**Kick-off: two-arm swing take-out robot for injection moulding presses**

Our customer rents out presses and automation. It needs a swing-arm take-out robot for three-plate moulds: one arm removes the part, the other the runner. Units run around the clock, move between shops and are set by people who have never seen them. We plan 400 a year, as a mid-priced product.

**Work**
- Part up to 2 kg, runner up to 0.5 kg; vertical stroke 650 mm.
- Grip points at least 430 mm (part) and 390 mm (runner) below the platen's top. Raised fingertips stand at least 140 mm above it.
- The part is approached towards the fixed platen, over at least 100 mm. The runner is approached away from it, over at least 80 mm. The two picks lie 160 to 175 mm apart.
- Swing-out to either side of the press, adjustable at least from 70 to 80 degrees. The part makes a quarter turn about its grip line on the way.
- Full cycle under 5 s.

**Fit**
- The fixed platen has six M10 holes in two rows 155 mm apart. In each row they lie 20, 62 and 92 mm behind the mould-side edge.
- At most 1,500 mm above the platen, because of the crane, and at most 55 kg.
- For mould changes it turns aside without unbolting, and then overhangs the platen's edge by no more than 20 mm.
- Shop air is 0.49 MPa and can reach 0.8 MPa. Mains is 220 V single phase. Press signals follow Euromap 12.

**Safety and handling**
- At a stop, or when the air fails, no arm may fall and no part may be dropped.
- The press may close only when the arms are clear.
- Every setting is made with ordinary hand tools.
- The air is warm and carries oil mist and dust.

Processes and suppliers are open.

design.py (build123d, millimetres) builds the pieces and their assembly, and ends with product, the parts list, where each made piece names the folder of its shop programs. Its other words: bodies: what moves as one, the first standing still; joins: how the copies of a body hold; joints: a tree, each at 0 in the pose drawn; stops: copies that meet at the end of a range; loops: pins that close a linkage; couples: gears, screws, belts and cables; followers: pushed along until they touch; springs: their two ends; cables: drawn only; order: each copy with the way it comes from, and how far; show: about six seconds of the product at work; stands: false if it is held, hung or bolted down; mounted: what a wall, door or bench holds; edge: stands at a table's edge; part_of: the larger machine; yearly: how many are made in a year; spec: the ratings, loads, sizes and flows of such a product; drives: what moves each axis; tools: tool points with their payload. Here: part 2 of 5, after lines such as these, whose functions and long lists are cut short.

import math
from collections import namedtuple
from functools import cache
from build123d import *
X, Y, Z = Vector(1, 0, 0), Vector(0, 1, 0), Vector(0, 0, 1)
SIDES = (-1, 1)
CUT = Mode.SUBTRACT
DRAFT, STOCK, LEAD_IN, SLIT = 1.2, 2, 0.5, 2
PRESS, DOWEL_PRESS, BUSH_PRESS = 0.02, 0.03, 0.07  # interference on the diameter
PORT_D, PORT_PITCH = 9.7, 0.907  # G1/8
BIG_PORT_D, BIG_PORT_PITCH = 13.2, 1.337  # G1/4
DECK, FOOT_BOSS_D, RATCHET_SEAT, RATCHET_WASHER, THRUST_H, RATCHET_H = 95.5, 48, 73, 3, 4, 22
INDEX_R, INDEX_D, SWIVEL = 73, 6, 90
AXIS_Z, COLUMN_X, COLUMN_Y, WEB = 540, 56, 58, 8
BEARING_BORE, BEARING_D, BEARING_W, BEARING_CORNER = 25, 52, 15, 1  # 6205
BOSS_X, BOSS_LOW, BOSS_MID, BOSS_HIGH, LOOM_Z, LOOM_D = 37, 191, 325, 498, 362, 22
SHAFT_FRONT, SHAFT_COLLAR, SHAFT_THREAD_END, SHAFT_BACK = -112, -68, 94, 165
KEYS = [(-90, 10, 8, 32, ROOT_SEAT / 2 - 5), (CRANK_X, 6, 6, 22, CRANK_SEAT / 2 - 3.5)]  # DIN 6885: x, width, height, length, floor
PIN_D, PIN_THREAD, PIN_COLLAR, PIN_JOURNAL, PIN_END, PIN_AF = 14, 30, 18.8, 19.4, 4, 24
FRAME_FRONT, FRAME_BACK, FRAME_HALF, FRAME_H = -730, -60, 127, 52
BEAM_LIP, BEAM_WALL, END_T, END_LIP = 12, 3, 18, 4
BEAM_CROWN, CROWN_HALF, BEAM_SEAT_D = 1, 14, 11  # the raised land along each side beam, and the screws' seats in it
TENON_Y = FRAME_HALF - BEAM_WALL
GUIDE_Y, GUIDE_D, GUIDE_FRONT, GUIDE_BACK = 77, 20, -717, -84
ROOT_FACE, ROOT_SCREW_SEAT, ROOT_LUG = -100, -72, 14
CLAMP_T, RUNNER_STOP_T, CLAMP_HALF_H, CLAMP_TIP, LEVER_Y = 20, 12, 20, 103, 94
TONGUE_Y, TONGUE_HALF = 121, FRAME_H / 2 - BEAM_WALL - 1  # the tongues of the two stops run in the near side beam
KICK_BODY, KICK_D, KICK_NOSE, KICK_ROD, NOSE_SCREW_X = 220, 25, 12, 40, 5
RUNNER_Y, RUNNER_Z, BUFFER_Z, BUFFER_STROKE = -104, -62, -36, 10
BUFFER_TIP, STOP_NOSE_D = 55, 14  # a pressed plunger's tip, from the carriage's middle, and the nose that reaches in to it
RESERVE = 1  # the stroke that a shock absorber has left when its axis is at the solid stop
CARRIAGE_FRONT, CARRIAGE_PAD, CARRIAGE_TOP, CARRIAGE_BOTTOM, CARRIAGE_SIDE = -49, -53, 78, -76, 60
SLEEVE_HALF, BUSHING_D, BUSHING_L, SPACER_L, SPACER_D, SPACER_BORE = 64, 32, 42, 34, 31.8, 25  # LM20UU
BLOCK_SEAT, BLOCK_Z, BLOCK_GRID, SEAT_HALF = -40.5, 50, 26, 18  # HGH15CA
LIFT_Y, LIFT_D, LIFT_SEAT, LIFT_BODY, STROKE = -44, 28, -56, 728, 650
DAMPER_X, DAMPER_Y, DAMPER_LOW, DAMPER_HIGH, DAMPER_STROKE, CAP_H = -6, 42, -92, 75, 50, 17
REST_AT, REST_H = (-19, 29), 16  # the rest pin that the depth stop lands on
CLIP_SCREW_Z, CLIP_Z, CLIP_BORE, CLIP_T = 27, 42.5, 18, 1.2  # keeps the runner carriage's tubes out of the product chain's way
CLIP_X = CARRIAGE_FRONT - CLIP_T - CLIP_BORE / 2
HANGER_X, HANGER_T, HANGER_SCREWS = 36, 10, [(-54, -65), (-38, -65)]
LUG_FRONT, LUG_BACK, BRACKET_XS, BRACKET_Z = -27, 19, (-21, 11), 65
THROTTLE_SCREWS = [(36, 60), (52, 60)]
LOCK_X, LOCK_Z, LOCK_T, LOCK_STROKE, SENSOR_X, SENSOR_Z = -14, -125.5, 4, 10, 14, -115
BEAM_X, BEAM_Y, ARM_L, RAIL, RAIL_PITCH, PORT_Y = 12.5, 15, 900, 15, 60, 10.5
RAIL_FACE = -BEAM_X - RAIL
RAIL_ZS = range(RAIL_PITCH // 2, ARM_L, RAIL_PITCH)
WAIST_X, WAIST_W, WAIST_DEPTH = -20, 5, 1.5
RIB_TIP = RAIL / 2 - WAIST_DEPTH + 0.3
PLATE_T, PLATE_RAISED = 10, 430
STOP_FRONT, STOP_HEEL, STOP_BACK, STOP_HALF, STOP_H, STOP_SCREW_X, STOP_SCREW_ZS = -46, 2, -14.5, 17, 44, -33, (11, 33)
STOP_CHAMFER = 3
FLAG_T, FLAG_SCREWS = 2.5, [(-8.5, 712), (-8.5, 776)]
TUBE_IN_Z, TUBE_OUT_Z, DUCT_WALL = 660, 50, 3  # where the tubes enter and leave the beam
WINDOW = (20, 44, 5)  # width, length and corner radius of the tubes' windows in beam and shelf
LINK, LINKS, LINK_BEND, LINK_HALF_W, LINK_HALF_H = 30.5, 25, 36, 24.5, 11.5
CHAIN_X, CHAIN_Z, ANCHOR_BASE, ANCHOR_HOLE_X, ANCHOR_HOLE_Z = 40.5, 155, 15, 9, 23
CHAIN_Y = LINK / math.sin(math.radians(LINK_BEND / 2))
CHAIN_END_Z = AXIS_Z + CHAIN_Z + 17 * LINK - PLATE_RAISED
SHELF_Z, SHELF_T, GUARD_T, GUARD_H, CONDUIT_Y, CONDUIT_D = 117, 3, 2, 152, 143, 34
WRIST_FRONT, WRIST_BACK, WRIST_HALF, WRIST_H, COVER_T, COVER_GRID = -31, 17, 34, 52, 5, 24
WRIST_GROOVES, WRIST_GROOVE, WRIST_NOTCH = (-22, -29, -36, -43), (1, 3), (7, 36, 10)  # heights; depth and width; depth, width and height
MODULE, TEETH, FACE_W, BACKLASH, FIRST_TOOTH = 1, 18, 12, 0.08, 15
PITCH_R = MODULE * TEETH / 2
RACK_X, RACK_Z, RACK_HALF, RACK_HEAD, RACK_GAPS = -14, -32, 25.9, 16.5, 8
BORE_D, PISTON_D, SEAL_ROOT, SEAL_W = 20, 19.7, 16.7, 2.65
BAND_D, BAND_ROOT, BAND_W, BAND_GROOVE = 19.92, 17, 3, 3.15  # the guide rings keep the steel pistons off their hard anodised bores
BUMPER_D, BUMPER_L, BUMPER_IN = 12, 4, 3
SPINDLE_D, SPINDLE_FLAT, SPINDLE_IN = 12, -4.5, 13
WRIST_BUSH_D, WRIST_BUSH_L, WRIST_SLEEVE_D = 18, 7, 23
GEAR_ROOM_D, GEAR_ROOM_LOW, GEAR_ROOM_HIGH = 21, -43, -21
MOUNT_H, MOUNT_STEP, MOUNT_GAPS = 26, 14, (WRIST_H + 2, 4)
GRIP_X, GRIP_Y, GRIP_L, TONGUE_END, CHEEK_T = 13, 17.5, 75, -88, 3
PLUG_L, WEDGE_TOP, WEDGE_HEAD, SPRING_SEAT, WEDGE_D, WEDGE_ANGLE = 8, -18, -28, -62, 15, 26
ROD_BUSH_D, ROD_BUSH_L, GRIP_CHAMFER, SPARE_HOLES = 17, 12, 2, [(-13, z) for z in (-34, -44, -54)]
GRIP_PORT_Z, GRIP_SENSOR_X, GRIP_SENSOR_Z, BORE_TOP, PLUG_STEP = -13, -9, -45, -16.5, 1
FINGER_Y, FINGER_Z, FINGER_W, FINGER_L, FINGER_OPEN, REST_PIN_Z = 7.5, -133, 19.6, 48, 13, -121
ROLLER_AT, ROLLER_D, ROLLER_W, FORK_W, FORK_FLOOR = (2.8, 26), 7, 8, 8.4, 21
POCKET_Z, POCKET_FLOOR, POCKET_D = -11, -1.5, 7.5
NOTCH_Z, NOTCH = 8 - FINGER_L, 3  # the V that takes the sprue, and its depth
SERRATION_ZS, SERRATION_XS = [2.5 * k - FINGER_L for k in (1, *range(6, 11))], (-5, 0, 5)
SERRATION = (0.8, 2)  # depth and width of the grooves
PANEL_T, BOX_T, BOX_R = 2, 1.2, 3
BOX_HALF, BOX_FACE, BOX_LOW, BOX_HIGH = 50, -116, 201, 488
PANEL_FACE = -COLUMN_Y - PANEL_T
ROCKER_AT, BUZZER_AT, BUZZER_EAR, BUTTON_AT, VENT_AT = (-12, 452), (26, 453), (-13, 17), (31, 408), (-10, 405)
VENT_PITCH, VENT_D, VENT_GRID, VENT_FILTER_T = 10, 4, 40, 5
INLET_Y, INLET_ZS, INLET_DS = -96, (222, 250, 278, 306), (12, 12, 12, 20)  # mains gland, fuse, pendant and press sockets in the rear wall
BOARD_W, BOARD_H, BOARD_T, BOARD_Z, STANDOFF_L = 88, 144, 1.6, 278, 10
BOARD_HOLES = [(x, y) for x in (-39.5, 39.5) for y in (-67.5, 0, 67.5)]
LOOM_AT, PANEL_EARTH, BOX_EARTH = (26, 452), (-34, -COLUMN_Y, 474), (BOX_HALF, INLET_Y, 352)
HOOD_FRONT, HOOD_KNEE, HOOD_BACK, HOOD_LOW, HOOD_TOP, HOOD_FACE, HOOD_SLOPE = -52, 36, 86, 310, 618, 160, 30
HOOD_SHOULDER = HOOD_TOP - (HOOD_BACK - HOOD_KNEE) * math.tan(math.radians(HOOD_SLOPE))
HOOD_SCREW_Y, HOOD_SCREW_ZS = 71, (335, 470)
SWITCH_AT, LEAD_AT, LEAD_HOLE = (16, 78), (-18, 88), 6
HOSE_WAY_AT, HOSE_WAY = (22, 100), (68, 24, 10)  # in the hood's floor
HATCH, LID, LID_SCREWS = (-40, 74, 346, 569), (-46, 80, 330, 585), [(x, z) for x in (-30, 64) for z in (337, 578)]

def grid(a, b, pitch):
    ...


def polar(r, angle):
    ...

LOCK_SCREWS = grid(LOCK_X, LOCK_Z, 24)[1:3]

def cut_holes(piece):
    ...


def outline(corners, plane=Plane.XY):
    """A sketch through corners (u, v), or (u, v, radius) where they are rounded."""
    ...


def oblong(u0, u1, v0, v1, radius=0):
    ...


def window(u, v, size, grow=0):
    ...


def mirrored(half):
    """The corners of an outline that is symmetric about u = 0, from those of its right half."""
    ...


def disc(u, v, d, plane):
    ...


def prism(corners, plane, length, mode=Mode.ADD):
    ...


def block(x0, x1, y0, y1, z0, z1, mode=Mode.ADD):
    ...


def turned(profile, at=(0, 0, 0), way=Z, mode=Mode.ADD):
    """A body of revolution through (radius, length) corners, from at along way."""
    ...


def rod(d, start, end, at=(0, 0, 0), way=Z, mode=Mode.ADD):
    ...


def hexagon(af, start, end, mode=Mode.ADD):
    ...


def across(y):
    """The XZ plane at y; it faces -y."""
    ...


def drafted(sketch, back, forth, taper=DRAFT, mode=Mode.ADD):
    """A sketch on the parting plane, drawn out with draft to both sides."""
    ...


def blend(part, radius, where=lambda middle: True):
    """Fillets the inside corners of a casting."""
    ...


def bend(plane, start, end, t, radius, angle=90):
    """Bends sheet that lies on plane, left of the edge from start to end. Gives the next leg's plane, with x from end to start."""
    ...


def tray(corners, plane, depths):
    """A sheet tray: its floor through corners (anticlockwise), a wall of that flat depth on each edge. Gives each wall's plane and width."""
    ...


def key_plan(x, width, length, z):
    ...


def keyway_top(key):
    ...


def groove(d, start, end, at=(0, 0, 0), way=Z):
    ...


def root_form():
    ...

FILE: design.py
def make_root_bracket():
    with BuildPart() as root:
        add(root_form())
        rod(70, SHAFT_FRONT - 10, SHAFT_FRONT, way=X, mode=CUT)
        rod(70, SHAFT_COLLAR, SHAFT_COLLAR + 10, way=X, mode=CUT)
        for s in SIDES:
            rod(44, ROOT_FACE - 10, ROOT_FACE, (0, s * GUIDE_Y, 0), X, CUT)
        block(-150, 0, -TENON_Y, TENON_Y, -80, 80, Mode.INTERSECT)
        block(-150, 0, -SLIT / 2, SLIT / 2, -80, 0, CUT)
        block(-150, 0, -KEYS[0][1] / 2, KEYS[0][1] / 2, 0, keyway_top(KEYS[0]), CUT)
        cut_holes("Root bracket")
    return root.part


END_ROUND = 2


def make_end_plate():
    top, tenon = FRAME_H / 2, FRAME_H / 2 - BEAM_WALL - 0.3
    with BuildPart() as plate:
        prism(mirrored([(22, -42, 40), (50, -top, 12), (FRAME_HALF, -top, 5), (FRAME_HALF, top, 5), (72, top, 20), (60, top + 3, 10),
                        (34, top + 3, 8), (34, -20, 30)]), Plane.YZ.offset(FRAME_FRONT), END_T)
        fillet(plate.faces().sort_by(Axis.X)[0].edges(), END_ROUND)
        for s in SIDES:  # a tenon for each side beam
            rebate = [(102, -34), (140, -34), (140, 34), (102, 34), (111, tenon, 8), (TENON_Y, tenon, 2), (TENON_Y, -tenon, 2), (111, -tenon, 8)]
            prism([(s * y, *rest) for y, *rest in rebate], Plane.YZ.offset(FRAME_FRONT + END_LIP), END_T, CUT)
        cut_holes("End plate")
    return plate.part


def side_beam_section():
    top, lip = FRAME_H / 2, FRAME_HALF - BEAM_LIP
    half = [(FRAME_HALF + BEAM_CROWN, CROWN_HALF, 0), (FRAME_HALF - BEAM_CROWN / 2, top, 3), (lip, top, 1), (lip, top - BEAM_WALL, 1), (TENON_Y, top - BEAM_WALL, 1)]
    return outline(half + [(y, -z, r) for y, z, r in half[::-1]], Plane.YZ.offset(FRAME_FRONT + END_LIP + 0.5))


def make_side_beam():
    with BuildPart() as beam:
        extrude(side_beam_section(), amount=FRAME_BACK - FRAME_FRONT - END_LIP - 0.5)
        cut_holes("Side beam")
    return beam.part


GUIDE_L = GUIDE_BACK - GUIDE_FRONT
GUIDE_ROD = [(GUIDE_D / 2 - 1, 0), (GUIDE_D / 2, 1), (GUIDE_D / 2, GUIDE_L - 1), (GUIDE_D / 2 - 1, GUIDE_L)]


def make_guide_rod():
    with BuildPart() as guide:
        turned(GUIDE_ROD)
        cut_holes("Guide rod")
    return guide.part


CLAMP_JAW = [(-CLAMP_TIP, CLAMP_HALF_H, 2), (-CLAMP_TIP, -CLAMP_HALF_H, 2), (-86, -CLAMP_HALF_H, 6.5), (-86, -46, 6), (-66, -46, 6)]


def clamp_slit(side):
    block(0, CLAMP_T, side * GUIDE_Y, side * FRAME_HALF, -SLIT / 2, SLIT / 2, CUT)


def make_kick_bridge():
    with BuildPart() as bridge:
        prism(CLAMP_JAW + [(-58, -CLAMP_HALF_H, 8), (CLAMP_TIP, -CLAMP_HALF_H, 2), (CLAMP_TIP, CLAMP_HALF_H, 2),
                           (66, CLAMP_HALF_H, 8), (56, 16, 8), (-56, 16, 8), (-66, CLAMP_HALF_H, 8)], Plane.YZ, CLAMP_T)
        for s in SIDES:
            clamp_slit(s)
        cut_holes("Kick bridge")
    return bridge.part


def kick_stop(piece, thickness, nose_tip):
    """Ends one arm's kick toward its part. The tongue in the side beam keeps the lug before the shock absorber while the clamp is loose.
    The lug's nose reaches past the end of the carriage's sleeve to the absorber."""
    tongue = [(-CLAMP_TIP - 1, CLAMP_HALF_H, 8), (8 - TONGUE_Y, TONGUE_HALF, 8), (-TONGUE_Y, TONGUE_HALF, 1.5)]
    with BuildPart() as stop:
        prism(tongue + [(y, -z, r) for y, z, r in tongue[::-1]] + CLAMP_JAW[2:] + [(-60, -15, 10), (-60, CLAMP_HALF_H, 10)], Plane.YZ, thickness)
        rod(STOP_NOSE_D, *sorted((thickness / 2, nose_tip)), (0, -GUIDE_Y, BUFFER_Z), X)
        clamp_slit(-1)
        cut_holes(piece)
    return stop.part


def make_middle_stop():
    return kick_stop("Middle stop", CLAMP_T, BUFFER_TIP - SLEEVE_HALF)


def make_runner_stop():
    return kick_stop("Runner stop", RUNNER_STOP_T, RUNNER_STOP_T + SLEEVE_HALF - BUFFER_TIP)


def make_kick_anchor():
    with BuildPart() as anchor:
        prism([CLAMP_JAW[0], (-CLAMP_TIP, -40, 8), (RUNNER_Y - 12, -52, 6), (RUNNER_Y - 12, RUNNER_Z - 12, 8), (-92, RUNNER_Z - 12, 8),
               (-60, -38, 10), (-60, CLAMP_HALF_H, 10)], Plane.YZ, CLAMP_T)
        clamp_slit(-1)
        cut_holes("Kick anchor")
    return anchor.part


# ---------------------------------------------------------------- carriages

@cache
def carriage_core():
    """The channel that the arm runs in."""
    with BuildPart() as core:
        drafted(outline(oblong(-21.5, 21.5, -110, 110, 4), Plane.YZ), -BLOCK_SEAT - STOCK, 50)
        fillet(core.faces().sort_by(Axis.X)[0].edges(), 2.5)
    return core.part


@cache
def carriage_form():
    top, low = CARRIAGE_TOP, CARRIAGE_BOTTOM - STOCK
    with BuildPart() as form:
        drafted(outline(oblong(-29, 29, low - 1, top + 1, 3), Plane.YZ), -CARRIAGE_FRONT, 14)
        drafted(outline(oblong(-GUIDE_Y, GUIDE_Y, -9, 9), Plane.YZ), 19.5, 25)  # ends short of the chain flag's nuts
        drafted(disc(0, 0, 22, Plane.YZ), STOCK - CARRIAGE_PAD, 5)
        for z0, z1, back in ((52, top, LUG_BACK), (low, LIFT_SEAT + STOCK, HANGER_X + STOCK)):
            drafted(outline(oblong(LIFT_Y - 20, -10, z0, z1, 3), Plane.YZ), LUG_BACK, back)  # holds the lift cylinder
            drafted(outline(oblong(10, CARRIAGE_SIDE + STOCK, z0, z1, 2), Plane.YZ), -LUG_FRONT, LUG_BACK)  # holds the shock absorber
        gusset = [(LIFT_Y - 15, 5), (LIFT_Y - 15, 56), (LIFT_Y - 19, 56), (LIFT_Y - 22, 28, 14), (-GUIDE_Y - 4, 20)]
        drafted(outline(gusset, Plane.YZ), LUG_BACK - 2, LUG_BACK - 2)  # runs from the upper lug into the near sleeve
        for s in SIDES:
            drafted(disc(s * GUIDE_Y, 0, 45, Plane.YZ), SLEEVE_HALF + STOCK, SLEEVE_HALF + STOCK)
        drafted(outline(oblong(-GUIDE_Y - 13, -GUIDE_Y + 13, BUFFER_Z - 13, 0, 12), Plane.YZ), 12, 12)
        blend(form.part, 2.5, lambda middle: math.hypot(middle.Y, middle.Z) < 40)
    return form.part


def make_carriage():
    with BuildPart() as carriage:
        add(carriage_form())
        add(carriage_core(), mode=CUT)
        block(-SLEEVE_HALF, SLEEVE_HALF, -120, 120, CARRIAGE_BOTTOM, 100, Mode.INTERSECT)
        rod(30, -60, CARRIAGE_PAD, way=X, mode=CUT)
        block(BLOCK_SEAT, 0, -SEAT_HALF, SEAT_HALF, -100, 100, CUT)
        block(HANGER_X, 60, -70, 0, -100, -50, CUT)
        for s in SIDES:
            block(-40, 40, CARRIAGE_SIDE, 70, s * 45, s * 100, CUT)
        cut_holes("Carriage")
    return carriage.part


def make_bushing_spacer():
    return ring(SPACER_BORE, SPACER_D, SPACER_L)


def make_cylinder_hanger():
    with BuildPart() as hanger:
        prism([(-29, -75, 3), (-29, -55, 3), (-82, -55, 8), (-92, RUNNER_Z + 18, 6), (RUNNER_Y - 18, RUNNER_Z + 18, 8),
               (RUNNER_Y - 18, RUNNER_Z - 18, 8), (-86, RUNNER_Z - 18, 10), (-72, -75, 10)], Plane.YZ.offset(HANGER_X), HANGER_T)
        cut_holes("Cylinder hanger")
    return hanger.part


def make_lock_bracket():
    face = CARRIAGE_SIDE + LOCK_T
    with BuildPart() as bracket:
        prism(oblong(-33, 24, LOCK_Z - 19, 9 - BRACKET_Z, 4), across(face), LOCK_T)
        for x, z, d in [(x, -BRACKET_Z, 5.5) for x in BRACKET_XS] + [(LOCK_X, LOCK_Z, 9)]:
            rod(d, 0, LOCK_T, (x, CARRIAGE_SIDE, z), Y, CUT)
        cut_holes("Lock bracket")
    return bracket.part


def make_chain_shelf():
    top = Plane((0, 0, SHELF_Z), Y, -Z)
    root, front, back, tip = CARRIAGE_SIDE + 2 * SHELF_T, 7, 74, CONDUIT_Y + 26
    screws = SHELF_Z - 2 * SHELF_T - BRACKET_Z
    with BuildPart() as shelf:
        prism([(root, front), (tip, front), (tip, back, 5), (root, back)], top, SHELF_T)
        leg = bend(top, (root, back), (root, front + 5), SHELF_T, SHELF_T)
        width = back - front - 5
        prism([(0, 0), (width, 0), (width, 14, 4), (10, screws + 10, 4), (-41, screws + 10, 4), (-41, screws - 10, 4), (0, 14, 4)], leg, SHELF_T)
        lip = bend(top, (root + 5, front), (tip, front), SHELF_T, SHELF_T)
        prism(oblong(0, tip - root - 5, 0, 13), lip, SHELF_T)
        rod(32.5, 0, SHELF_T, (CHAIN_X, CONDUIT_Y, SHELF_Z), -Z, CUT)
        prism(window(CHAIN_Y, CHAIN_X, WINDOW), top, SHELF_T, CUT)  # lets the tubes into the chain
        for x in BRACKET_XS:
            rod(5.5, 0, SHELF_T, (x, CARRIAGE_SIDE, BRACKET_Z), Y, CUT)
    return shelf.part


GUARD_WEB = Plane((CHAIN_X, CHAIN_Y + ANCHOR_BASE + GUARD_T, SHELF_Z), X, -Y)


def make_chain_guard():
    web, half = GUARD_WEB, LINK_HALF_W + 0.5
    cheek = [(0, 0), (GUARD_H, 0), (GUARD_H, 11, 3), (GUARD_H / 2, 25, 20), (0, 25)]
    with BuildPart() as guard:
        prism(oblong(-half, half, 0, GUARD_H), web, GUARD_T)
        prism(cheek, bend(web, (-half, GUARD_H), (-half, 0), GUARD_T, GUARD_T), GUARD_T)
        prism([(GUARD_H - u, *rest) for u, *rest in cheek], bend(web, (half, 0), (half, GUARD_H), GUARD_T, GUARD_T), GUARD_T)
        cut_holes("Chain guard")
    return guard.part


# ---------------------------------------------------------------- arms

def arm_beam_section():
    with BuildSketch() as section:
        RectangleRounded(2 * BEAM_X, 2 * BEAM_Y, 1.5)
        # The duct for the gripper's tubes, between two screw ports
        half = [(-4.5, 6, 1), (4.5, 6, 3), (4.5, 12.5, 1), (BEAM_X - DUCT_WALL, 12.5, 1)]
        add(outline(half + [(x, -y, r) for x, y, r in half[::-1]]), mode=CUT)
        with Locations((0, -PORT_Y), (0, PORT_Y)):
            Circle(2.1, mode=CUT)
    return section.sketch


def window_plan(z):
    return outline(window(0, z, WINDOW), Plane.YZ.offset(BEAM_X))


def make_arm_beam():
    with BuildPart() as beam:
        extrude(arm_beam_section(), amount=ARM_L)
        for z in (TUBE_OUT_Z, TUBE_IN_Z):
            extrude(window_plan(z), amount=4, dir=-X, mode=CUT)
        cut_holes("Arm beam")
    return beam.part


def make_arm_plate():
    with BuildPart() as plate:
        prism([(-25, -58, 3), (21, -58, 3), (21, 55, 3), (-25, 55, 3)], Plane.XY, -PLATE_T)
        cut_holes("Arm plate")
    return plate.part


def make_chain_flag():
    top = CHAIN_END_Z + 8
    with BuildPart() as flag:
        prism([(-14, 700, 2), (40, 700, 6), (CHAIN_X + 22, 730, 6), (CHAIN_X + 22, top, 3), (-14, top, 2)], across(-BEAM_Y), FLAG_T)
        for x, z in FLAG_SCREWS:
            rod(4.5, 0, FLAG_T, (x, -BEAM_Y, z), -Y, CUT)
        cut_holes("Chain flag")
    return flag.part


def rail_jaw(side):
    """Half of the clamp on the profile rail, with a rib in the rail's waist."""
    block(STOP_FRONT, STOP_BACK, side * SLIT / 2, side * STOP_HALF, 0, STOP_H)
    corner = [(STOP_FRONT, STOP_HALF - STOP_CHAMFER), (STOP_FRONT + STOP_CHAMFER, STOP_HALF), (STOP_FRONT, STOP_HALF)]
    prism([(x, side * y) for x, y in corner], Plane.XY, STOP_H, CUT)
    block(RAIL_FACE - 0.3, STOP_BACK, 0, side * RAIL / 2, 0, STOP_H, CUT)
    block(WAIST_X - WAIST_W / 2 + 0.2, WAIST_X + WAIST_W / 2 - 0.2, side * RIB_TIP, side * RAIL / 2, 0, STOP_H)


def make_depth_stop():
    with BuildPart() as stop:
        rail_jaw(1)
        block(-29, DAMPER_X + 10, STOP_HALF, DAMPER_Y + 10, 0, 14)  # the finger that meets the shock absorber
        cut_holes("Depth stop")
    return stop.part


def make_stop_jaw():
    with BuildPart() as jaw:
        rail_jaw(-1)
        block(STOP_FRONT, STOP_FRONT + STOP_HEEL, -SLIT / 2, SLIT / 2, 0, STOP_H)  # the heel that the screws lever the jaws about
        cut_holes("Stop jaw")
    return jaw.part


# ---------------------------------------------------------------- wrist

def wrist_notch():
    _, wide, high = WRIST_NOTCH
    return outline(oblong(-wide / 2, wide / 2, -high, high, 4.5), Plane.YZ.offset(WRIST_FRONT))


def make_wrist_housing():
    deep, wide = WRIST_GROOVE
    with BuildPart() as housing:
        prism(oblong(WRIST_FRONT, WRIST_BACK, -WRIST_H, 0, 2), across(WRIST_HALF), 2 * WRIST_HALF)
        for z in WRIST_GROOVES:
            block(WRIST_FRONT, WRIST_FRONT + deep, -WRIST_HALF, WRIST_HALF, z - wide / 2, z + wide / 2, CUT)
        extrude(wrist_notch(), amount=WRIST_NOTCH[0], dir=X, mode=CUT)
        cut_holes("Wrist housing")
    return housing.part


def make_wrist_cover():
    with BuildPart() as cover:
        prism(oblong(-17, 17, -18, 18, 3), Plane.XY, COVER_T)
        cut_holes("Wrist cover")
    return cover.part


WRIST_BUSH = [(WRIST_BUSH_D / 2 - 0.4, 0), ((WRIST_BUSH_D + BUSH_PRESS) / 2, 0.6), ((WRIST_BUSH_D + BUSH_PRESS) / 2, WRIST_BUSH_L)]
WRIST_SLEEVE_L = -GEAR_ROOM_HIGH - 0.1
WRIST_SLEEVE = [(WRIST_SLEEVE_D / 2 - 0.3, 0), (WRIST_SLEEVE_D / 2 - 0.02, 0.4), (WRIST_SLEEVE_D / 2 - 0.02, WRIST_SLEEVE_L)]


def make_wrist_bush():
    with BuildPart() as bush:
        turned(WRIST_BUSH)
        rod(SPINDLE_D, 0, WRIST_BUSH_L, mode=CUT)
    return bush.part


def make_wrist_sleeve():
    """The upper bearing. It slips in after the pinion, and the arm's end plate keeps it on its shoulder."""
    with BuildPart() as sleeve:
        turned(WRIST_SLEEVE)
        rod(SPINDLE_D, 0, WRIST_SLEEVE_L, mode=CUT)
    return sleeve.part


RACK_PISTON = [(PISTON_D / 2 - 0.5, -RACK_HALF), (PISTON_D / 2, 0.5 - RACK_HALF), (PISTON_D / 2, RACK_HALF - 0.5), (PISTON_D / 2 - 0.5, RACK_HALF)]
RACK_SEAL, RACK_BAND = 23.2, 19.1
RACK_LINE = -RACK_X - PITCH_R  # the pitch line, from the piston's axis


def make_rack_piston():
    pitch, flank = math.pi * MODULE, math.tan(math.radians(20))
    with BuildPart() as piston:
        turned(RACK_PISTON, way=Y)
        for s in SIDES:
            groove(SEAL_ROOT, s * RACK_SEAL - SEAL_W / 2, s * RACK_SEAL + SEAL_W / 2, way=Y)
            groove(BAND_ROOT, s * RACK_BAND - BAND_GROOVE / 2, s * RACK_BAND + BAND_GROOVE / 2, way=Y)
            rod(BUMPER_D, RACK_HALF - BUMPER_IN, RACK_HALF, way=Y * s, mode=CUT)
        block(RACK_LINE + MODULE, BORE_D, -RACK_HEAD, RACK_HEAD, -BORE_D, BORE_D, CUT)
        for k in range(RACK_GAPS):
            middle = (k - (RACK_GAPS - 1) / 2) * pitch
            gap = [(RACK_LINE + h, middle + s * (pitch / 4 + BACKLASH / 2 + h * flank))
                   for s, h in ((-1, -1.25 * MODULE), (-1, 1.2 * MODULE), (1, 1.2 * MODULE), (1, -1.25 * MODULE))]
            prism(gap, Plane.XY.offset(-BORE_D), 2 * BORE_D, CUT)
    return piston.part


def pinion_section():
    """Involute teeth with a pressure angle of 20 degrees."""
    base, root, tip = PITCH_R * math.cos(math.radians(20)), PITCH_R - 1.25 * MODULE, PITCH_R + MODULE
    roll = lambda r: math.degrees(math.tan(math.acos(base / r)) - math.acos(base / r))
    half = lambda r: 90 / TEETH - math.degrees(BACKLASH / 2 / PITCH_R) + roll(PITCH_R) - roll(max(r, base))
    radii = [base + (tip - base) * k / 4 for k in range(5)]
    with BuildSketch(Plane.XY.offset(RACK_Z)) as section:
        with BuildLine():
            for a in (FIRST_TOOTH + k * 360 / TEETH for k in range(TEETH)):
                for s in SIDES:
                    Line(polar(root, a + s * half(root)), polar(base, a + s * half(base)))
                    Spline([polar(r, a + s * half(r)) for r in radii])
                CenterArc((0, 0), tip, a - half(tip), 2 * half(tip))
                CenterArc((0, 0), root, a + half(root), 360 / TEETH - 2 * half(root))
        make_face()
    return section.sketch


def spindle_flat(gap):
    """The flat on the stub that a gripper mount clamps, for a mount that hangs gap under the arm's end plate."""
    block(-SPINDLE_D, SPINDLE_FLAT, -SPINDLE_D, SPINDLE_D, -gap - SPINDLE_IN, -gap, CUT)


JOURNAL_R, SPINDLE_END = SPINDLE_D / 2 - 0.035, -MOUNT_GAPS[0] - SPINDLE_IN
THRUST_LOW, THRUST_HIGH = GEAR_ROOM_LOW + 0.05, GEAR_ROOM_HIGH - 0.15
PINION_SHAFT = [(JOURNAL_R - 0.5, SPINDLE_END), (JOURNAL_R, SPINDLE_END + 0.5), (JOURNAL_R, THRUST_LOW), (7.5, THRUST_LOW),
                (7.5, RACK_Z - FACE_W / 2), (PITCH_R + MODULE, RACK_Z - FACE_W / 2), (PITCH_R + MODULE, RACK_Z + FACE_W / 2), (7.5, RACK_Z + FACE_W / 2),
                (7.5, THRUST_HIGH), (JOURNAL_R, THRUST_HIGH), (JOURNAL_R, -10.5), (JOURNAL_R - 0.5, -10)]


def make_pinion_shaft():
    with BuildPart() as shaft:
        turned([corner for corner in PINION_SHAFT if corner[0] < PITCH_R])
        extrude(pinion_section(), amount=FACE_W / 2, both=True)
        spindle_flat(MOUNT_GAPS[0])
    return shaft.part


def make_runner_post():
    """Stands in for the wrist on the runner arm, on the same four screws."""
    with BuildPart() as post:
        prism(oblong(-21, 15, -27, 27, 5), Plane.XY, -MOUNT_GAPS[1])
        rod(2 * JOURNAL_R, -MOUNT_GAPS[1] - SPINDLE_IN, 0)
        spindle_flat(MOUNT_GAPS[1])
        cut_holes("Runner post")
    return post.part


# ---------------------------------------------------------------- grippers

def make_gripper_mount():
    with BuildPart() as mount:
        prism(oblong(-GRIP_X, GRIP_X, -GRIP_Y, GRIP_Y, 1.5), Plane.XY, MOUNT_H)
        block(-GRIP_X, SPINDLE_FLAT + 0.5, -GRIP_Y, GRIP_Y, MOUNT_H - MOUNT_STEP, MOUNT_H, CUT)
        cut_holes("Gripper mount")
    return mount.part


def make_mount_cap():
    with BuildPart() as cap:
        prism(oblong(-GRIP_Y, GRIP_Y, MOUNT_H - MOUNT_STEP + 0.3, MOUNT_H - 0.3, 1), Plane.YZ.offset(-GRIP_X), GRIP_X + SPINDLE_FLAT)
        cut_holes("Mount cap")
    return cap.part


def make_gripper_body():
    with BuildPart() as body:
        prism(oblong(-GRIP_Y, GRIP_Y, TONGUE_END, 0), Plane.YZ.offset(-GRIP_X), 2 * GRIP_X)
        chamfer(body.edges().filter_by(Axis.Z), GRIP_CHAMFER)
        for s in SIDES:
            block(s * (GRIP_X - CHEEK_T), s * GRIP_X, -GRIP_Y, GRIP_Y, TONGUE_END, -GRIP_L, CUT)
        cut_holes("Gripper body")
    return body.part


PLUG_R = (BORE_D + PLUG_STEP) / 2 - 0.04
BORE_PLUG = [(PLUG_R - 0.5, -PLUG_L), (PLUG_R, 0.5 - PLUG_L), (PLUG_R, -1.5), (11.4, -1.5), (11.4, 0)]
PLUG_SEAL = -4.8


def make_bore_plug():
    with BuildPart() as plug:
        turned(BORE_PLUG)
        groove(SEAL_ROOT + PLUG_STEP, PLUG_SEAL - SEAL_W / 2, PLUG_SEAL + SEAL_W / 2)
    return plug.part


FINGER_PLACES = [Rot(0, 0, turn) * Location((0, FINGER_Y, FINGER_Z), (FINGER_OPEN, 0, 0)) for turn in (0, 180)]
ROLLER_OPEN = (FINGER_PLACES[0] * Pos(0, *ROLLER_AT)).position
WEDGE_SLOPE = math.tan(math.radians(WEDGE_ANGLE))


def wedge_apex(y, z):
    """Where the cone's apex lies when it touches a roller at y, z."""
    return z - (y - ROLLER_D / 2 / math.cos(math.radians(WEDGE_ANGLE))) / WEDGE_SLOPE


APEX = wedge_apex(ROLLER_OPEN.Y, ROLLER_OPEN.Z)
GRIP_STROKE = math.floor(10 * (APEX - wedge_apex(FINGER_Y + ROLLER_AT[0], FINGER_Z + ROLLER_AT[1]))) / 10
WEDGE_PISTON = [(0.9, APEX + 0.9 / WEDGE_SLOPE), (WEDGE_D / 2 - 0.06, APEX + (WEDGE_D / 2 - 0.06) / WEDGE_SLOPE), (WEDGE_D / 2 - 0.06, WEDGE_HEAD),
                (PISTON_D / 2 - 0.5, WEDGE_HEAD), (PISTON_D / 2, WEDGE_HEAD + 0.5), (PISTON_D / 2, WEDGE_TOP), (4, WEDGE_TOP), (4, -PLUG_L)]
WEDGE_SEAL, WEDGE_BAND = WEDGE_TOP - 2.7, WEDGE_HEAD + 3


def make_wedge_piston():
    with BuildPart() as piston:
        turned(WEDGE_PISTON)
        groove(SEAL_ROOT, WEDGE_SEAL - SEAL_W / 2, WEDGE_SEAL + SEAL_W / 2)
        groove(BAND_ROOT, WEDGE_BAND - BAND_GROOVE / 2, WEDGE_BAND + BAND_GROOVE / 2)
    return piston.part


def make_gripper_cheek():
    with BuildPart() as cheek:
        prism(mirrored([(12, -142, 8), (21, -116, 14), (GRIP_Y, -92, 30), (GRIP_Y, -GRIP_L - 0.3, 1)]), Plane.YZ, CHEEK_T)
        cut_holes("Gripper cheek")
    return cheek.part


def make_finger():
    """About its pivot, as it stands with the jaws shut."""
    (y, z), (deep, wide) = ROLLER_AT, SERRATION
    with BuildPart() as finger:
        prism([(-FINGER_Y, -FINGER_L, 0.5), (-2, -FINGER_L, 2), (6, -6, 10), (y + 3.2, z + 3.2, 3), (y - 3.2, z + 3.2, 3), (-0.6, 19, 10),
               (-5.5, 2, 6), (-5.5, -16, 5), (-FINGER_Y, -20, 1)], Plane.YZ.offset(-FINGER_W / 2), FINGER_W)
        block(-FORK_W / 2, FORK_W / 2, -10, 10, FORK_FLOOR, 40, CUT)
        for z in SERRATION_ZS:  # the lands between the grooves bite into the sprue
            block(-FINGER_W, FINGER_W, -FINGER_Y, deep - FINGER_Y, z - wide / 2, z + wide / 2, CUT)
        for x in SERRATION_XS:
            block(x - wide / 2, x + wide / 2, -FINGER_Y, deep - FINGER_Y, -FINGER_L, POCKET_Z, CUT)
        prism([(-FINGER_Y, NOTCH_Z - NOTCH), (NOTCH - FINGER_Y, NOTCH_Z), (-FINGER_Y, NOTCH_Z + NOTCH)], Plane.YZ.offset(-FINGER_W), 2 * FINGER_W, CUT)
        cut_holes("Finger")
    return finger.part


ROLLER = [(ROLLER_D / 2, -ROLLER_W / 2), (ROLLER_D / 2, ROLLER_W / 2)]
ROLLER_BORE = 3.2


def make_roller():
    with BuildPart() as roller:
        turned(ROLLER)
        rod(ROLLER_BORE, -ROLLER_W, ROLLER_W, mode=CUT)
    return roller.part


Coil = namedtuple("Coil", "wire outer active_coils free_length fitted_length")
JAW_SEAT = (FINGER_PLACES[0] * Pos(0, POCKET_FLOOR, POCKET_Z)).position - Vector(0, 0.6, 0.5)
RETURN_SPRING = Coil(1.4, 19, 7, 46, WEDGE_HEAD - SPRING_SEAT)
JAW_SPRING = Coil(0.6, 6, 12, 24, round(2 * JAW_SEAT.Y, 1))


def ring(bore, d, length):
    with BuildPart() as tube:
        rod(d, 0, length)
        rod(bore, 0, length, mode=CUT)
    return tube.part


def make_return_spring():
    return ring(RETURN_SPRING.outer - 2 * RETURN_SPRING.wire, RETURN_SPRING.outer, RETURN_SPRING.fitted_length)


def make_jaw_spring():
    return ring(JAW_SPRING.outer - 2 * JAW_SPRING.wire, JAW_SPRING.outer, JAW_SPRING.fitted_length)


# ---------------------------------------------------------------- control box and valve box

BOX_SCREWS = [(s * BOSS_X, z) for z in (BOSS_LOW, BOSS_HIGH) for s in SIDES]
CONTROL_PANEL_SCREWS = [(s * BOSS_X, BOSS_MID) for s in SIDES]  # hold the panel while the box is off, and earth the column
VALVE_PANEL_SCREWS = [(s * BOSS_X, z) for z in (BOSS_MID, BOSS_HIGH) for s in SIDES]
BUZZER_SCREWS = [(BUZZER_AT[0] + s * BUZZER_EAR[0], BUZZER_AT[1] + s * BUZZER_EAR[1]) for s in SIDES]
VENT_SCREWS = grid(*VENT_AT, VENT_GRID)
BOX_BEND = BOX_T + BOX_R


def make_control_panel():
    with BuildPart() as panel:
        prism(oblong(-BOX_HALF, BOX_HALF, BOSS_LOW - 7, BOSS_HIGH + 7, 3), across(-COLUMN_Y), PANEL_T)
        for x, z, d in [(*at, 5.5) for at in BOX_SCREWS + CONTROL_PANEL_SCREWS] + [(*LOOM_AT, LOOM_D)]:
            rod(d, 0, PANEL_T, (x, PANEL_FACE, z), Y, CUT)
        cut_holes("Control panel")
    return panel.part


def make_control_box():
    side = PANEL_FACE - BOX_FACE - BOX_BEND
    end = side - BOX_BEND
    floor = [c[:2] for c in oblong(BOX_BEND - BOX_HALF, BOX_HALF - BOX_BEND, BOX_LOW + BOX_BEND, BOX_HIGH - BOX_BEND)]
    with BuildPart() as box:
        for wall, width in tray(floor, Plane((0, BOX_FACE, 0), -X, Y), [end, side - 0.3] * 2)[::2]:
            tab = bend(wall, (width, end), (0, end), BOX_T, BOX_R, -90)
            prism([(0, 0), (width, 0), (width, 14, 3), (0, 14, 3)], tab, BOX_T)
        with BuildSketch(across(BOX_FACE)):
            with Locations(ROCKER_AT):
                Rectangle(22, 30)
            with Locations(BUZZER_AT):
                Circle(4.5)
            with Locations(*BUZZER_SCREWS, *VENT_SCREWS):
                Circle(1.7)
            with Locations(BUTTON_AT):
                Circle(8.1)
            for row in range(-2, 3):
                with Locations((VENT_AT[0], VENT_AT[1] + row * VENT_PITCH * math.sqrt(3) / 2)):
                    with GridLocations(VENT_PITCH, 0, 5 - abs(row), 1):
                        Circle(VENT_D / 2)
        extrude(amount=-BOX_T, mode=CUT)
        for x, z in BOX_SCREWS:
            rod(5.5, -BOX_T, 0, (x, PANEL_FACE, z), Y, CUT)
        for z, d in zip(INLET_ZS, INLET_DS):
            rod(d + 0.2, 0, BOX_T, (BOX_HALF, INLET_Y, z), -X, CUT)
        cut_holes("Control box")
    return box.part


def make_io_board():
    with BuildPart() as board:
        with BuildSketch():
            Rectangle(BOARD_W, BOARD_H)
            with Locations(*BOARD_HOLES):
                Circle(1.6, mode=CUT)
        extrude(amount=BOARD_T)
    return board.part


def hood_outline(inset):
    """The valve box as seen from -y, so far inside its skin."""
    shift = inset * math.tan(math.radians(HOOD_SLOPE / 2))
    drop = inset * math.tan(math.radians(45 - HOOD_SLOPE / 2))
    return [(HOOD_FRONT + inset, HOOD_LOW + inset), (HOOD_BACK - inset, HOOD_LOW + inset), (HOOD_BACK - inset, HOOD_SHOULDER - drop),
            (HOOD_KNEE - shift, HOOD_TOP - inset), (HOOD_FRONT + inset, HOOD_TOP - inset)]


def make_valve_panel():
    back, inset = Plane((0, COLUMN_Y, 0), -X, Y), BOX_T + 2 * PANEL_T
    front, rear, low, top = -HOOD_FRONT - inset, inset - HOOD_BACK, HOOD_LOW + 2, HOOD_TOP - 2
    with BuildPart() as panel:
        prism([(rear, low), (front, low), (front, top), (1 - HOOD_KNEE, top), (rear, HOOD_SHOULDER - 2)], back, PANEL_T)
        for start, end in (((front, low), (front, top)), ((rear, HOOD_SHOULDER - 2), (rear, low))):
            width = math.dist(start, end)
            prism([(0, 0), (width, 0), (width, 16, 3), (0, 16, 3)], bend(back, start, end, PANEL_T, PANEL_T), PANEL_T)
        for x, z, d in [(*at, 5.5) for at in VALVE_PANEL_SCREWS] + [(0, LOOM_Z, LOOM_D)]:
            rod(d, 0, PANEL_T, (x, COLUMN_Y, z), Y, CUT)
        cut_holes("Valve panel")
    return panel.part


HOOD_GLANDS = [Location((-18, 128, HOOD_TOP)), Location(((HOOD_KNEE + HOOD_BACK) / 2, 84, (HOOD_TOP + HOOD_SHOULDER) / 2), (0, HOOD_SLOPE, 0))]

def make_valve_hood():
    """Its five corners are TIG welded and dressed, so that the two walls with the conduits are each held on three sides."""
    with BuildPart() as hood:
        tray(hood_outline(BOX_BEND), across(HOOD_FACE), [HOOD_FACE - BOX_BEND - COLUMN_Y - 1] * 5)
        for place in HOOD_GLANDS:
            rod(32.5, -2, 1, place.position, place.z_axis.direction, CUT)
        rod(10, -2, 1, (*SWITCH_AT, HOOD_TOP), mode=CUT)
        rod(LEAD_HOLE, -2, 1, (*LEAD_AT, HOOD_TOP), mode=CUT)  # for the pressure switch's lead
        prism(window(*HOSE_WAY_AT, HOSE_WAY), Plane.XY.offset(HOOD_LOW), BOX_T, CUT)
        prism(oblong(*HATCH, 8), across(HOOD_FACE), BOX_T, CUT)
        for z in HOOD_SCREW_ZS:
            rod(4.5, HOOD_FRONT, HOOD_BACK, (0, HOOD_SCREW_Y, z), X, CUT)
        cut_holes("Valve hood")
    return hood.part


def make_valve_lid():
    """Opens the valve box to its tubes and valves while the conduits stay on"""
    with BuildPart() as lid:
        prism(oblong(*LID, 6), across(HOOD_FACE + BOX_T), BOX_T)
        for x, z in LID_SCREWS:
            rod(4.8, 0, BOX_T, (x, HOOD_FACE, z), Y, CUT)
    return lid.part


# ---------------------------------------------------------------- standard parts

CAP_HEADS = {3: (5.5, 2.5), 4: (7, 3), 5: (8.5, 4), 6: (10, 5), 8: (13, 6), 10: (16, 8)}  # head, key
BUTTON_HEADS = {3: 5.7, 4: 7.6, 5: 9.5, 6: 10.5}
NUT_FLATS = {4: 7, 8: 13, 10: 16, 12: 18, 14: 21, 20: 30}


def shank(d, length):
    tip = min(0.12 * d, 0.6)
    return [(d / 2 - tip, -length), (d / 2, tip - length)]


@cache
def cap_screw(d, length):
    head, key = CAP_HEADS[d]
    with BuildPart() as screw:
        turned(shank(d, length) + [(d / 2, 0), (head / 2, 0), (head / 2, 0.9 * d), (head / 2 - 0.09 * d, d)])
        hexagon(key, 0.45 * d, d, CUT)
    return screw.part


@cache
def button_screw(d, length):
    r = BUTTON_HEADS[d] / 2
    with BuildPart() as screw:
        turned(shank(d, length) + [(d / 2, 0), (r, 0), (r, 0.08 * d), (0.9 * r, 0.22 * d), (0.38 * d, 0.55 * d)])
        hexagon(0.6 * d, 0.22 * d, d, CUT)
    return screw.part


def countersunk_screw(d, length):
    with BuildPart() as screw:
        turned(shank(d, length) + [(d / 2, -0.62 * d), (1.12 * d, 0)])
        hexagon(4, -0.44 * d, 0, CUT)
    return screw.part


@cache
def set_screw(d, length):
    with BuildPart() as screw:
        turned(shank(d, length) + [(d / 2, 0)])
        hexagon(d / 2, -2.3, 0, CUT)
    return screw.part


def hex_bolt(d, length):
    with BuildPart() as bolt:
        turned(shank(d, length) + [(d / 2, 0)])
        hexagon(NUT_FLATS[d], 0, BOLT_HEAD)
    return bolt.part


BOLT_HEAD = 5.3


@cache
def nut(d, height, af=None):
    with BuildPart() as piece:
        hexagon(af or NUT_FLATS[d], 0, height)
        rod(d, 0, height, mode=CUT)
    return piece.part


def nylon_nut(d, height, overall):
    with BuildPart() as piece:
        add(nut(d, height))
        turned([(0.47 * NUT_FLATS[d], height), (0.4 * NUT_FLATS[d], overall)])
        rod(d, 0, overall, mode=CUT)
    return piece.part


@cache
def dowel(d, length):
    with BuildPart() as pin:
        turned([(d / 2 - 0.2, 0), (d / 2, 0.4), (d / 2, length - 0.4), (d / 2 - 0.2, length)])
    return pin.part


@cache
def o_ring(bore, cord):
    with BuildPart() as seal:
        Torus((bore + cord) / 2, cord / 2)
    return seal.part


@cache
def circlip(bore, d, thickness, gap):
    with BuildPart() as clip:
        add(ring(bore, d, thickness))
        block(0, d, -gap / 2, gap / 2, 0, thickness, CUT)
    return clip.part


def parallel_key(key):
    _, width, height, length, _ = key
    with BuildPart() as piece:
        extrude(key_plan(0, width, length, 0), amount=height)
    return piece.part


def make_inner_ring():
    with BuildPart() as inner:
        add(ring(BEARING_BORE, 33.6, BEARING_W))
        chamfer(inner.edges().filter_by(GeomType.CIRCLE).group_by(SortBy.RADIUS)[0], BEARING_CORNER)
    return inner.part


def make_shaft_nut():
    with BuildPart() as piece:
        turned([(16, 0), (19, 1.7), (19, 7)])
        rod(BEARING_BORE, 0, 7, mode=CUT)
        with PolarLocations(19, 4):
            Box(4, 5, 20, mode=CUT)
    return piece.part


# ---------------------------------------------------------------- bought units

def make_ratchet_lever():
    """A nut on the column's stud. It bears on a needle thrust bearing, so it turns with the column and stays as it was eased."""
    with BuildPart() as lever:
        turned([(15, -RATCHET_H, 3), (17, -5), (17, 0)])
        prism([(0, -7), (60, -5), (190, -8, 7), (190, 8, 7), (60, 5), (0, 7)], Plane.XY.offset(-17), 7)
        rod(16, -RATCHET_H, 0, mode=CUT)
    return lever.part


def make_index_sleeve():
    with BuildPart() as sleeve:
        rod(12, 0.5, 18)
        hexagon(14, 18, 24)
        rod(INDEX_D, 0, 24, mode=CUT)
    return sleeve.part


def make_index_pin():
    with BuildPart() as pin:
        turned([(2.4, -6), (INDEX_D / 2 - 0.03, -5), (INDEX_D / 2 - 0.03, 24), (4.5, 24), (4.5, 30)])
        with Locations(Location((0, 9, 26), (-8, 0, 0))):
            Torus(11, 1.2)
    return pin.part


def make_clamp_lever():
    with BuildPart() as lever:
        turned([(3.4, -35), (4, -34.4), (4, 0), (7, 0), (7, 7), (9.5, 8), (9, 31, 4)])
        loft([outline(oblong(-w, w, z - h, z + h, 3), Plane.YZ.offset(x)) for x, z, w, h in ((2, 22, 7, 7), (56, 43, 5.5, 4))])
        with Locations((55, 0, 43)):
            Sphere(6)
    return lever.part


Barrel = namedtuple("Barrel", "d length nose tail rod ports")
END_CAP = 20  # a retracted piston rests on it
KICK = Barrel(KICK_D, KICK_BODY, KICK_NOSE, 10, 8, (9, KICK_BODY - 9))
LIFT = Barrel(LIFT_D, LIFT_BODY, 20, 0, 10, (14, LIFT_BODY - 9))
SWING_BODY_D, SWING_PORTS, SWING_REEDS, SWING_PORT_Y = 53, (32, 204), (58, 179), 24.5
ROD_END_L, ROD_END_THREAD, EYE_HALF, SWING_THREAD = 57, 27, 9.5, (225, 256)


def port(at, way, d=PORT_D):
    """A pipe thread with its spot face."""
    rod(d + 5.3, -3, 0, at, way, CUT)
    rod(d, 0, 6, at, way, CUT)


@cache
def barrel(size):
    """A round air cylinder above z = 0, with its M22 x 1.5 nose below and its ports toward -x."""
    r = size.d / 2
    seams = [corner for z in (END_CAP, size.length - END_CAP) for corner in ((r, z - 0.5), (r - 0.4, z), (r, z + 0.5))]
    with BuildPart() as tube:
        turned([(10, -size.nose), (11, 1 - size.nose), (11, 0), (r, 0), *seams, (r, size.length - 1), (r - 1, size.length)])
        if size.tail:
            turned([(8, size.length), (8, size.length + size.tail, 1)])
        rod(size.rod + 0.1, -size.nose, size.length - END_CAP, mode=CUT)
        for z in size.ports:
            port((1 - r, 0, z), X)
    return tube.part


@cache
def piston_rod(d, length):
    with BuildPart() as piece:
        turned([(d / 2 - 0.6, 0), (d / 2, 0.6), (d / 2, length)])
    return piece.part


def make_swing_barrel():
    r = SWING_BODY_D / 2
    with BuildPart() as tube:
        turned([(r, 20, 3), (r, 44), (r - 0.5, 44), (r - 0.5, 192), (r, 192), (r, 216, 3), (16, 216), (16, 224)])
        prism(mirrored([(15, -15, 14), (15, 22)]), Plane.YZ.offset(-EYE_HALF), 2 * EYE_HALF)
        rod(PIN_D, -10, 10, way=X, mode=CUT)
        rod(16.1, 45, 224, mode=CUT)
        for z in SWING_PORTS:
            port((0, SWING_PORT_Y, z), -Y, BIG_PORT_D)
    return tube.part


def make_swing_rod():
    with BuildPart() as piece:
        rod(16, 50, SWING_THREAD[0])
        rod(14, *SWING_THREAD)
    return piece.part


def make_rod_end():
    with BuildPart() as eye:
        turned([(12.5, -ROD_END_L), (12.5, -49), (10, -47), (10, -26), (6, -14)])
        turned([(8.5, -EYE_HALF), (11, -6.75), (17, -6.75), (17, 6.75), (11, 6.75), (8.5, EYE_HALF)], way=X)
        rod(PIN_D, -10, 10, way=X, mode=CUT)
        rod(14, -ROD_END_L, ROD_END_THREAD - ROD_END_L, mode=CUT)
    return eye.part


def make_reed_switch():
    with BuildPart() as switch:
        rod(SWING_BODY_D + 0.4, -4, 4)
        block(-4, 4, 24, 33.5, -11, 11)
        rod(SWING_BODY_D - 1, -12, 12, mode=CUT)
    return switch.part


COUPLING_L = 31


def make_rod_coupling():
    with BuildPart() as joint:
        turned([(4, -10), (4, 0), (10, 0), (10, 17, 2), (6, 17), (6, 21)])
        hexagon(13, 21, COUPLING_L)
        rod(8, COUPLING_L - 13, COUPLING_L, mode=CUT)
    return joint.part


FLOW_MOUTH, ELBOW_MOUTH = (27, 0, 11), (15, 0, 9)  # where the tube enters


@cache
def flow_control(d):
    """An elbow with a needle valve: thread toward -z, tube toward +x."""
    reach, _, high = FLOW_MOUTH
    with BuildPart() as valve:
        turned([(d / 2, -4.5), (d / 2, 0), (d / 2 + 2.2, 0), (d / 2 + 2.2, 18), (2, 18), (2, 28), (4.5, 28), (4.5, 33, 1)])
        hexagon(10, 18, 23)
        turned([(6, 0), (6.8, 9), (6.8, reach - 4), (5, reach - 4), (5, reach - 2), (6.8, reach - 2), (6.8, reach)], (0, 0, high), X)
    return valve.part


@cache
def make_elbow():
    reach, _, high = ELBOW_MOUTH
    with BuildPart() as fitting:
        turned([(2.5, -3.5), (2.5, 0), (4.5, 0), (4.5, 14, 2)])
        rod(8.4, 0, reach, (0, 0, high), X)
        rod(2, -3.5, high, mode=CUT)
        rod(2.5, -1, reach, (0, 0, high), X, CUT)
    return fitting.part


def make_wrist_flow_control():
    with BuildPart() as valve:
        add(make_elbow())
        hexagon(7, 14, 16.5)
        turned([(1.5, 16.5), (1.5, 20), (3, 20), (3, 24, 0.5)])
    return valve.part


THROTTLE_PORT = (LUG_FRONT - 20, 44, 72)
THROTTLE_IN, THROTTLE_PILOT, THROTTLE_RETURN = ((LUG_FRONT - 10, 63, z) for z in (42, 54, 68))
THROTTLE_OUT = (LUG_FRONT - 30, 31, 41)


def make_throttle_valve():
    """Lies in the line to the lift cylinder's lower port, and has no exhaust. Air to the cylinder always passes its check valve, so the arm
    retracts at any swing. Air from the cylinder passes freely until the swing's pilot shuts that way; then it takes the flow control and
    the return tube, and the level arm runs out gently."""
    with BuildPart() as valve:
        prism(oblong(31, 57, 34, 80, 2), Plane.YZ.offset(LUG_FRONT), -20)
        for y, z in THROTTLE_SCREWS:
            rod(3.4, -20, 0, (LUG_FRONT, y, z), X, CUT)
        port(THROTTLE_PORT, X)
        for mouth, d in ((THROTTLE_IN, 12), (THROTTLE_PILOT, 9), (THROTTLE_RETURN, 11)):
            rod(d, -6, 0, mouth, Y)
        turned([(6.5, -10), (6.5, 7, 2)], Vector(THROTTLE_OUT) + Y * 13, -X)
        rod(12, 0, 13, THROTTLE_OUT, Y)
    return valve.part


def make_lift_damper():
    return ring(6.1, 20, DAMPER_HIGH - DAMPER_LOW)


def make_damper_cap():
    """Its striking face is at z = 0, the rod above."""
    with BuildPart() as cap:
        turned([(9, 0, 4), (9, CAP_H)])
        rod(6, 8, CAP_H, mode=CUT)
    return cap.part


def make_rest_pin():
    with BuildPart() as pin:
        turned(shank(6, 10) + [(3, 0), (4.5, 0), (4.5, REST_H, 0.5)])
        hexagon(10, 0, REST_H - 2)
    return pin.part


def make_tube_clip():
    with BuildPart() as clip:
        rod(CLIP_BORE + 2 * CLIP_T, -5, 5, (CLIP_X, 0, CLIP_Z), Y)
        block(CARRIAGE_FRONT - CLIP_T, CARRIAGE_FRONT, -5, 5, CLIP_SCREW_Z - 5, CLIP_Z - 2)
        rod(CLIP_BORE, -5, 5, (CLIP_X, 0, CLIP_Z), Y, CUT)
        rod(4.3, 0, CLIP_T, (CARRIAGE_FRONT, 0, CLIP_SCREW_Z), -X, CUT)
    return clip.part


BUFFER_HALF = BUFFER_TIP - 10 - RESERVE


def make_buffer_plunger():
    with BuildPart() as plunger:
        turned([(6, 0, 2), (6, 10), (2, 10), (2, 36)])
    return plunger.part


LOCK_L, LOCK_PORT = 36, (LOCK_X, CARRIAGE_SIDE + LOCK_T + 9, LOCK_Z + 17)
SENSOR_TIP, SENSOR_L = CARRIAGE_SIDE - 4, 36


def make_lock_cylinder():
    face = CARRIAGE_SIDE + LOCK_T
    with BuildPart() as body:
        prism(oblong(LOCK_X - 17, LOCK_X + 17, LOCK_Z - 17, LOCK_Z + 17, 4), across(face), -LOCK_L)
        for z in (LOCK_Z - 5, LOCK_Z + 5):
            block(LOCK_X - 17, LOCK_X - 15, face, face + LOCK_L, z - 1.5, z + 1.5, CUT)
        for x, z in LOCK_SCREWS:
            rod(4.3, 0, LOCK_L, (x, face, z), Y, CUT)
        rod(8.1, 0, 28, (LOCK_X, face, LOCK_Z), Y, CUT)
        rod(5, 0, 5, LOCK_PORT, -Z, CUT)
    return body.part


def rail_section(gap=0):
    half = [(-BEAM_X, RAIL / 2 + gap), (WAIST_X + WAIST_W / 2 - gap, RAIL / 2 + gap), (WAIST_X + WAIST_W / 2 - gap, RAIL / 2 - WAIST_DEPTH + gap),
            (WAIST_X - WAIST_W / 2 + gap, RAIL / 2 - WAIST_DEPTH + gap), (WAIST_X - WAIST_W / 2 + gap, RAIL / 2 + gap),
            (RAIL_FACE - gap, RAIL / 2 + gap, 1)]
    return half + [(x, -y, *r) for x, y, *r in half[::-1]]


RAIL_SEAT = RAIL_FACE + 5.3


def make_rail():
    with BuildPart() as rail:
        prism(rail_section(), Plane.XY, ARM_L)
        for z in RAIL_ZS:
            turned([(3.75, RAIL_FACE), (3.75, RAIL_SEAT), (2.25, RAIL_SEAT), (2.25, 0)], (0, 0, z), X, CUT)
    return rail.part


def make_rail_block():
    with BuildPart() as runner:
        block(BLOCK_SEAT, -16.8, -17, 17, -20, 20)
        block(BLOCK_SEAT + 0.5, -16.8, -16.5, 16.5, -30.7, 30.7)
        prism(rail_section(0.05), Plane.XY.offset(-40), 80, CUT)
        for y, z in grid(0, 0, BLOCK_GRID):
            rod(4, 0, 5, (BLOCK_SEAT, y, z), X, CUT)
    return runner.part


def link_eyes():
    """The outer cheeks of a chain joint at the origin; the link runs up from them."""
    for s in SIDES:
        prism(mirrored([(LINK_HALF_H, -LINK_HALF_H, LINK_HALF_H - 0.1), (LINK_HALF_H, 18)]), Plane.YZ.offset(s * 22), s * (LINK_HALF_W - 22))
    rod(6.2, -LINK_HALF_W, LINK_HALF_W, way=X, mode=CUT)


def link_pins(z):
    """The inner cheeks and pins of a chain joint at z; the link runs down from them."""
    for s in SIDES:
        prism(mirrored([(LINK_HALF_H, z - 18), (LINK_HALF_H, z + LINK_HALF_H, LINK_HALF_H - 0.1)]), Plane.YZ.offset(s * 19), s * 2.8)
        rod(6, 20, LINK_HALF_W - 1, (0, 0, z), X * s)


def make_chain_link():
    with BuildPart() as link:
        link_eyes()
        link_pins(LINK)
        block(-LINK_HALF_W, LINK_HALF_W, -LINK_HALF_H, LINK_HALF_H, 12.5, 18)
        block(-18.8, 18.8, -LINK_HALF_H, LINK_HALF_H, 6, LINK - 6)
        block(-19, 19, -9, 9, 0, LINK, CUT)
    return link.part


def chain_end(side):
    """The end bracket of a drag chain: with pins, below its joint (-1), or with eyes, above it (1)."""
    with BuildPart() as end:
        link_eyes() if side > 0 else link_pins(0)
        block(-LINK_HALF_W, LINK_HALF_W, -LINK_HALF_H, ANCHOR_BASE, side * 12.5, side * 31)
        block(-19, 19, -LINK_HALF_H, ANCHOR_BASE - 6, side * 12.5, side * 31, CUT)
        for s in SIDES:
            rod(4.5, 0, ANCHOR_BASE, (s * ANCHOR_HOLE_X, 0, side * ANCHOR_HOLE_Z), Y, CUT)
    return end.part


@cache
def cable_tie(d, tube, reach):
    """A tie round a barrel and a tube that lies reach toward -x."""
    slant = math.degrees(math.asin((d - tube) / 2 / reach))
    with BuildPart() as tie:
        with BuildSketch():
            for grow, mode in ((1, Mode.ADD), (0, CUT)):
                big, small = polar(d / 2 + grow, 90 + slant), polar(tube / 2 + 0.2 + grow, 90 + slant)
                with BuildLine():
                    near = ThreePointArc(big, (d / 2 + grow, 0), (big[0], -big[1]))
                    far = ThreePointArc((small[0] - reach, small[1]), (-reach - tube / 2 - 0.2 - grow, 0), (small[0] - reach, -small[1]))
                    Line(near @ 0, far @ 0)
                    Line(near @ 1, far @ 1)
                make_face(mode=mode)
            with Locations((-reach - tube / 2 - 2.7, 0)):
                Rectangle(4, 5)
        extrude(amount=2.2, both=True)
    return tie.part


GLAND_H = 34
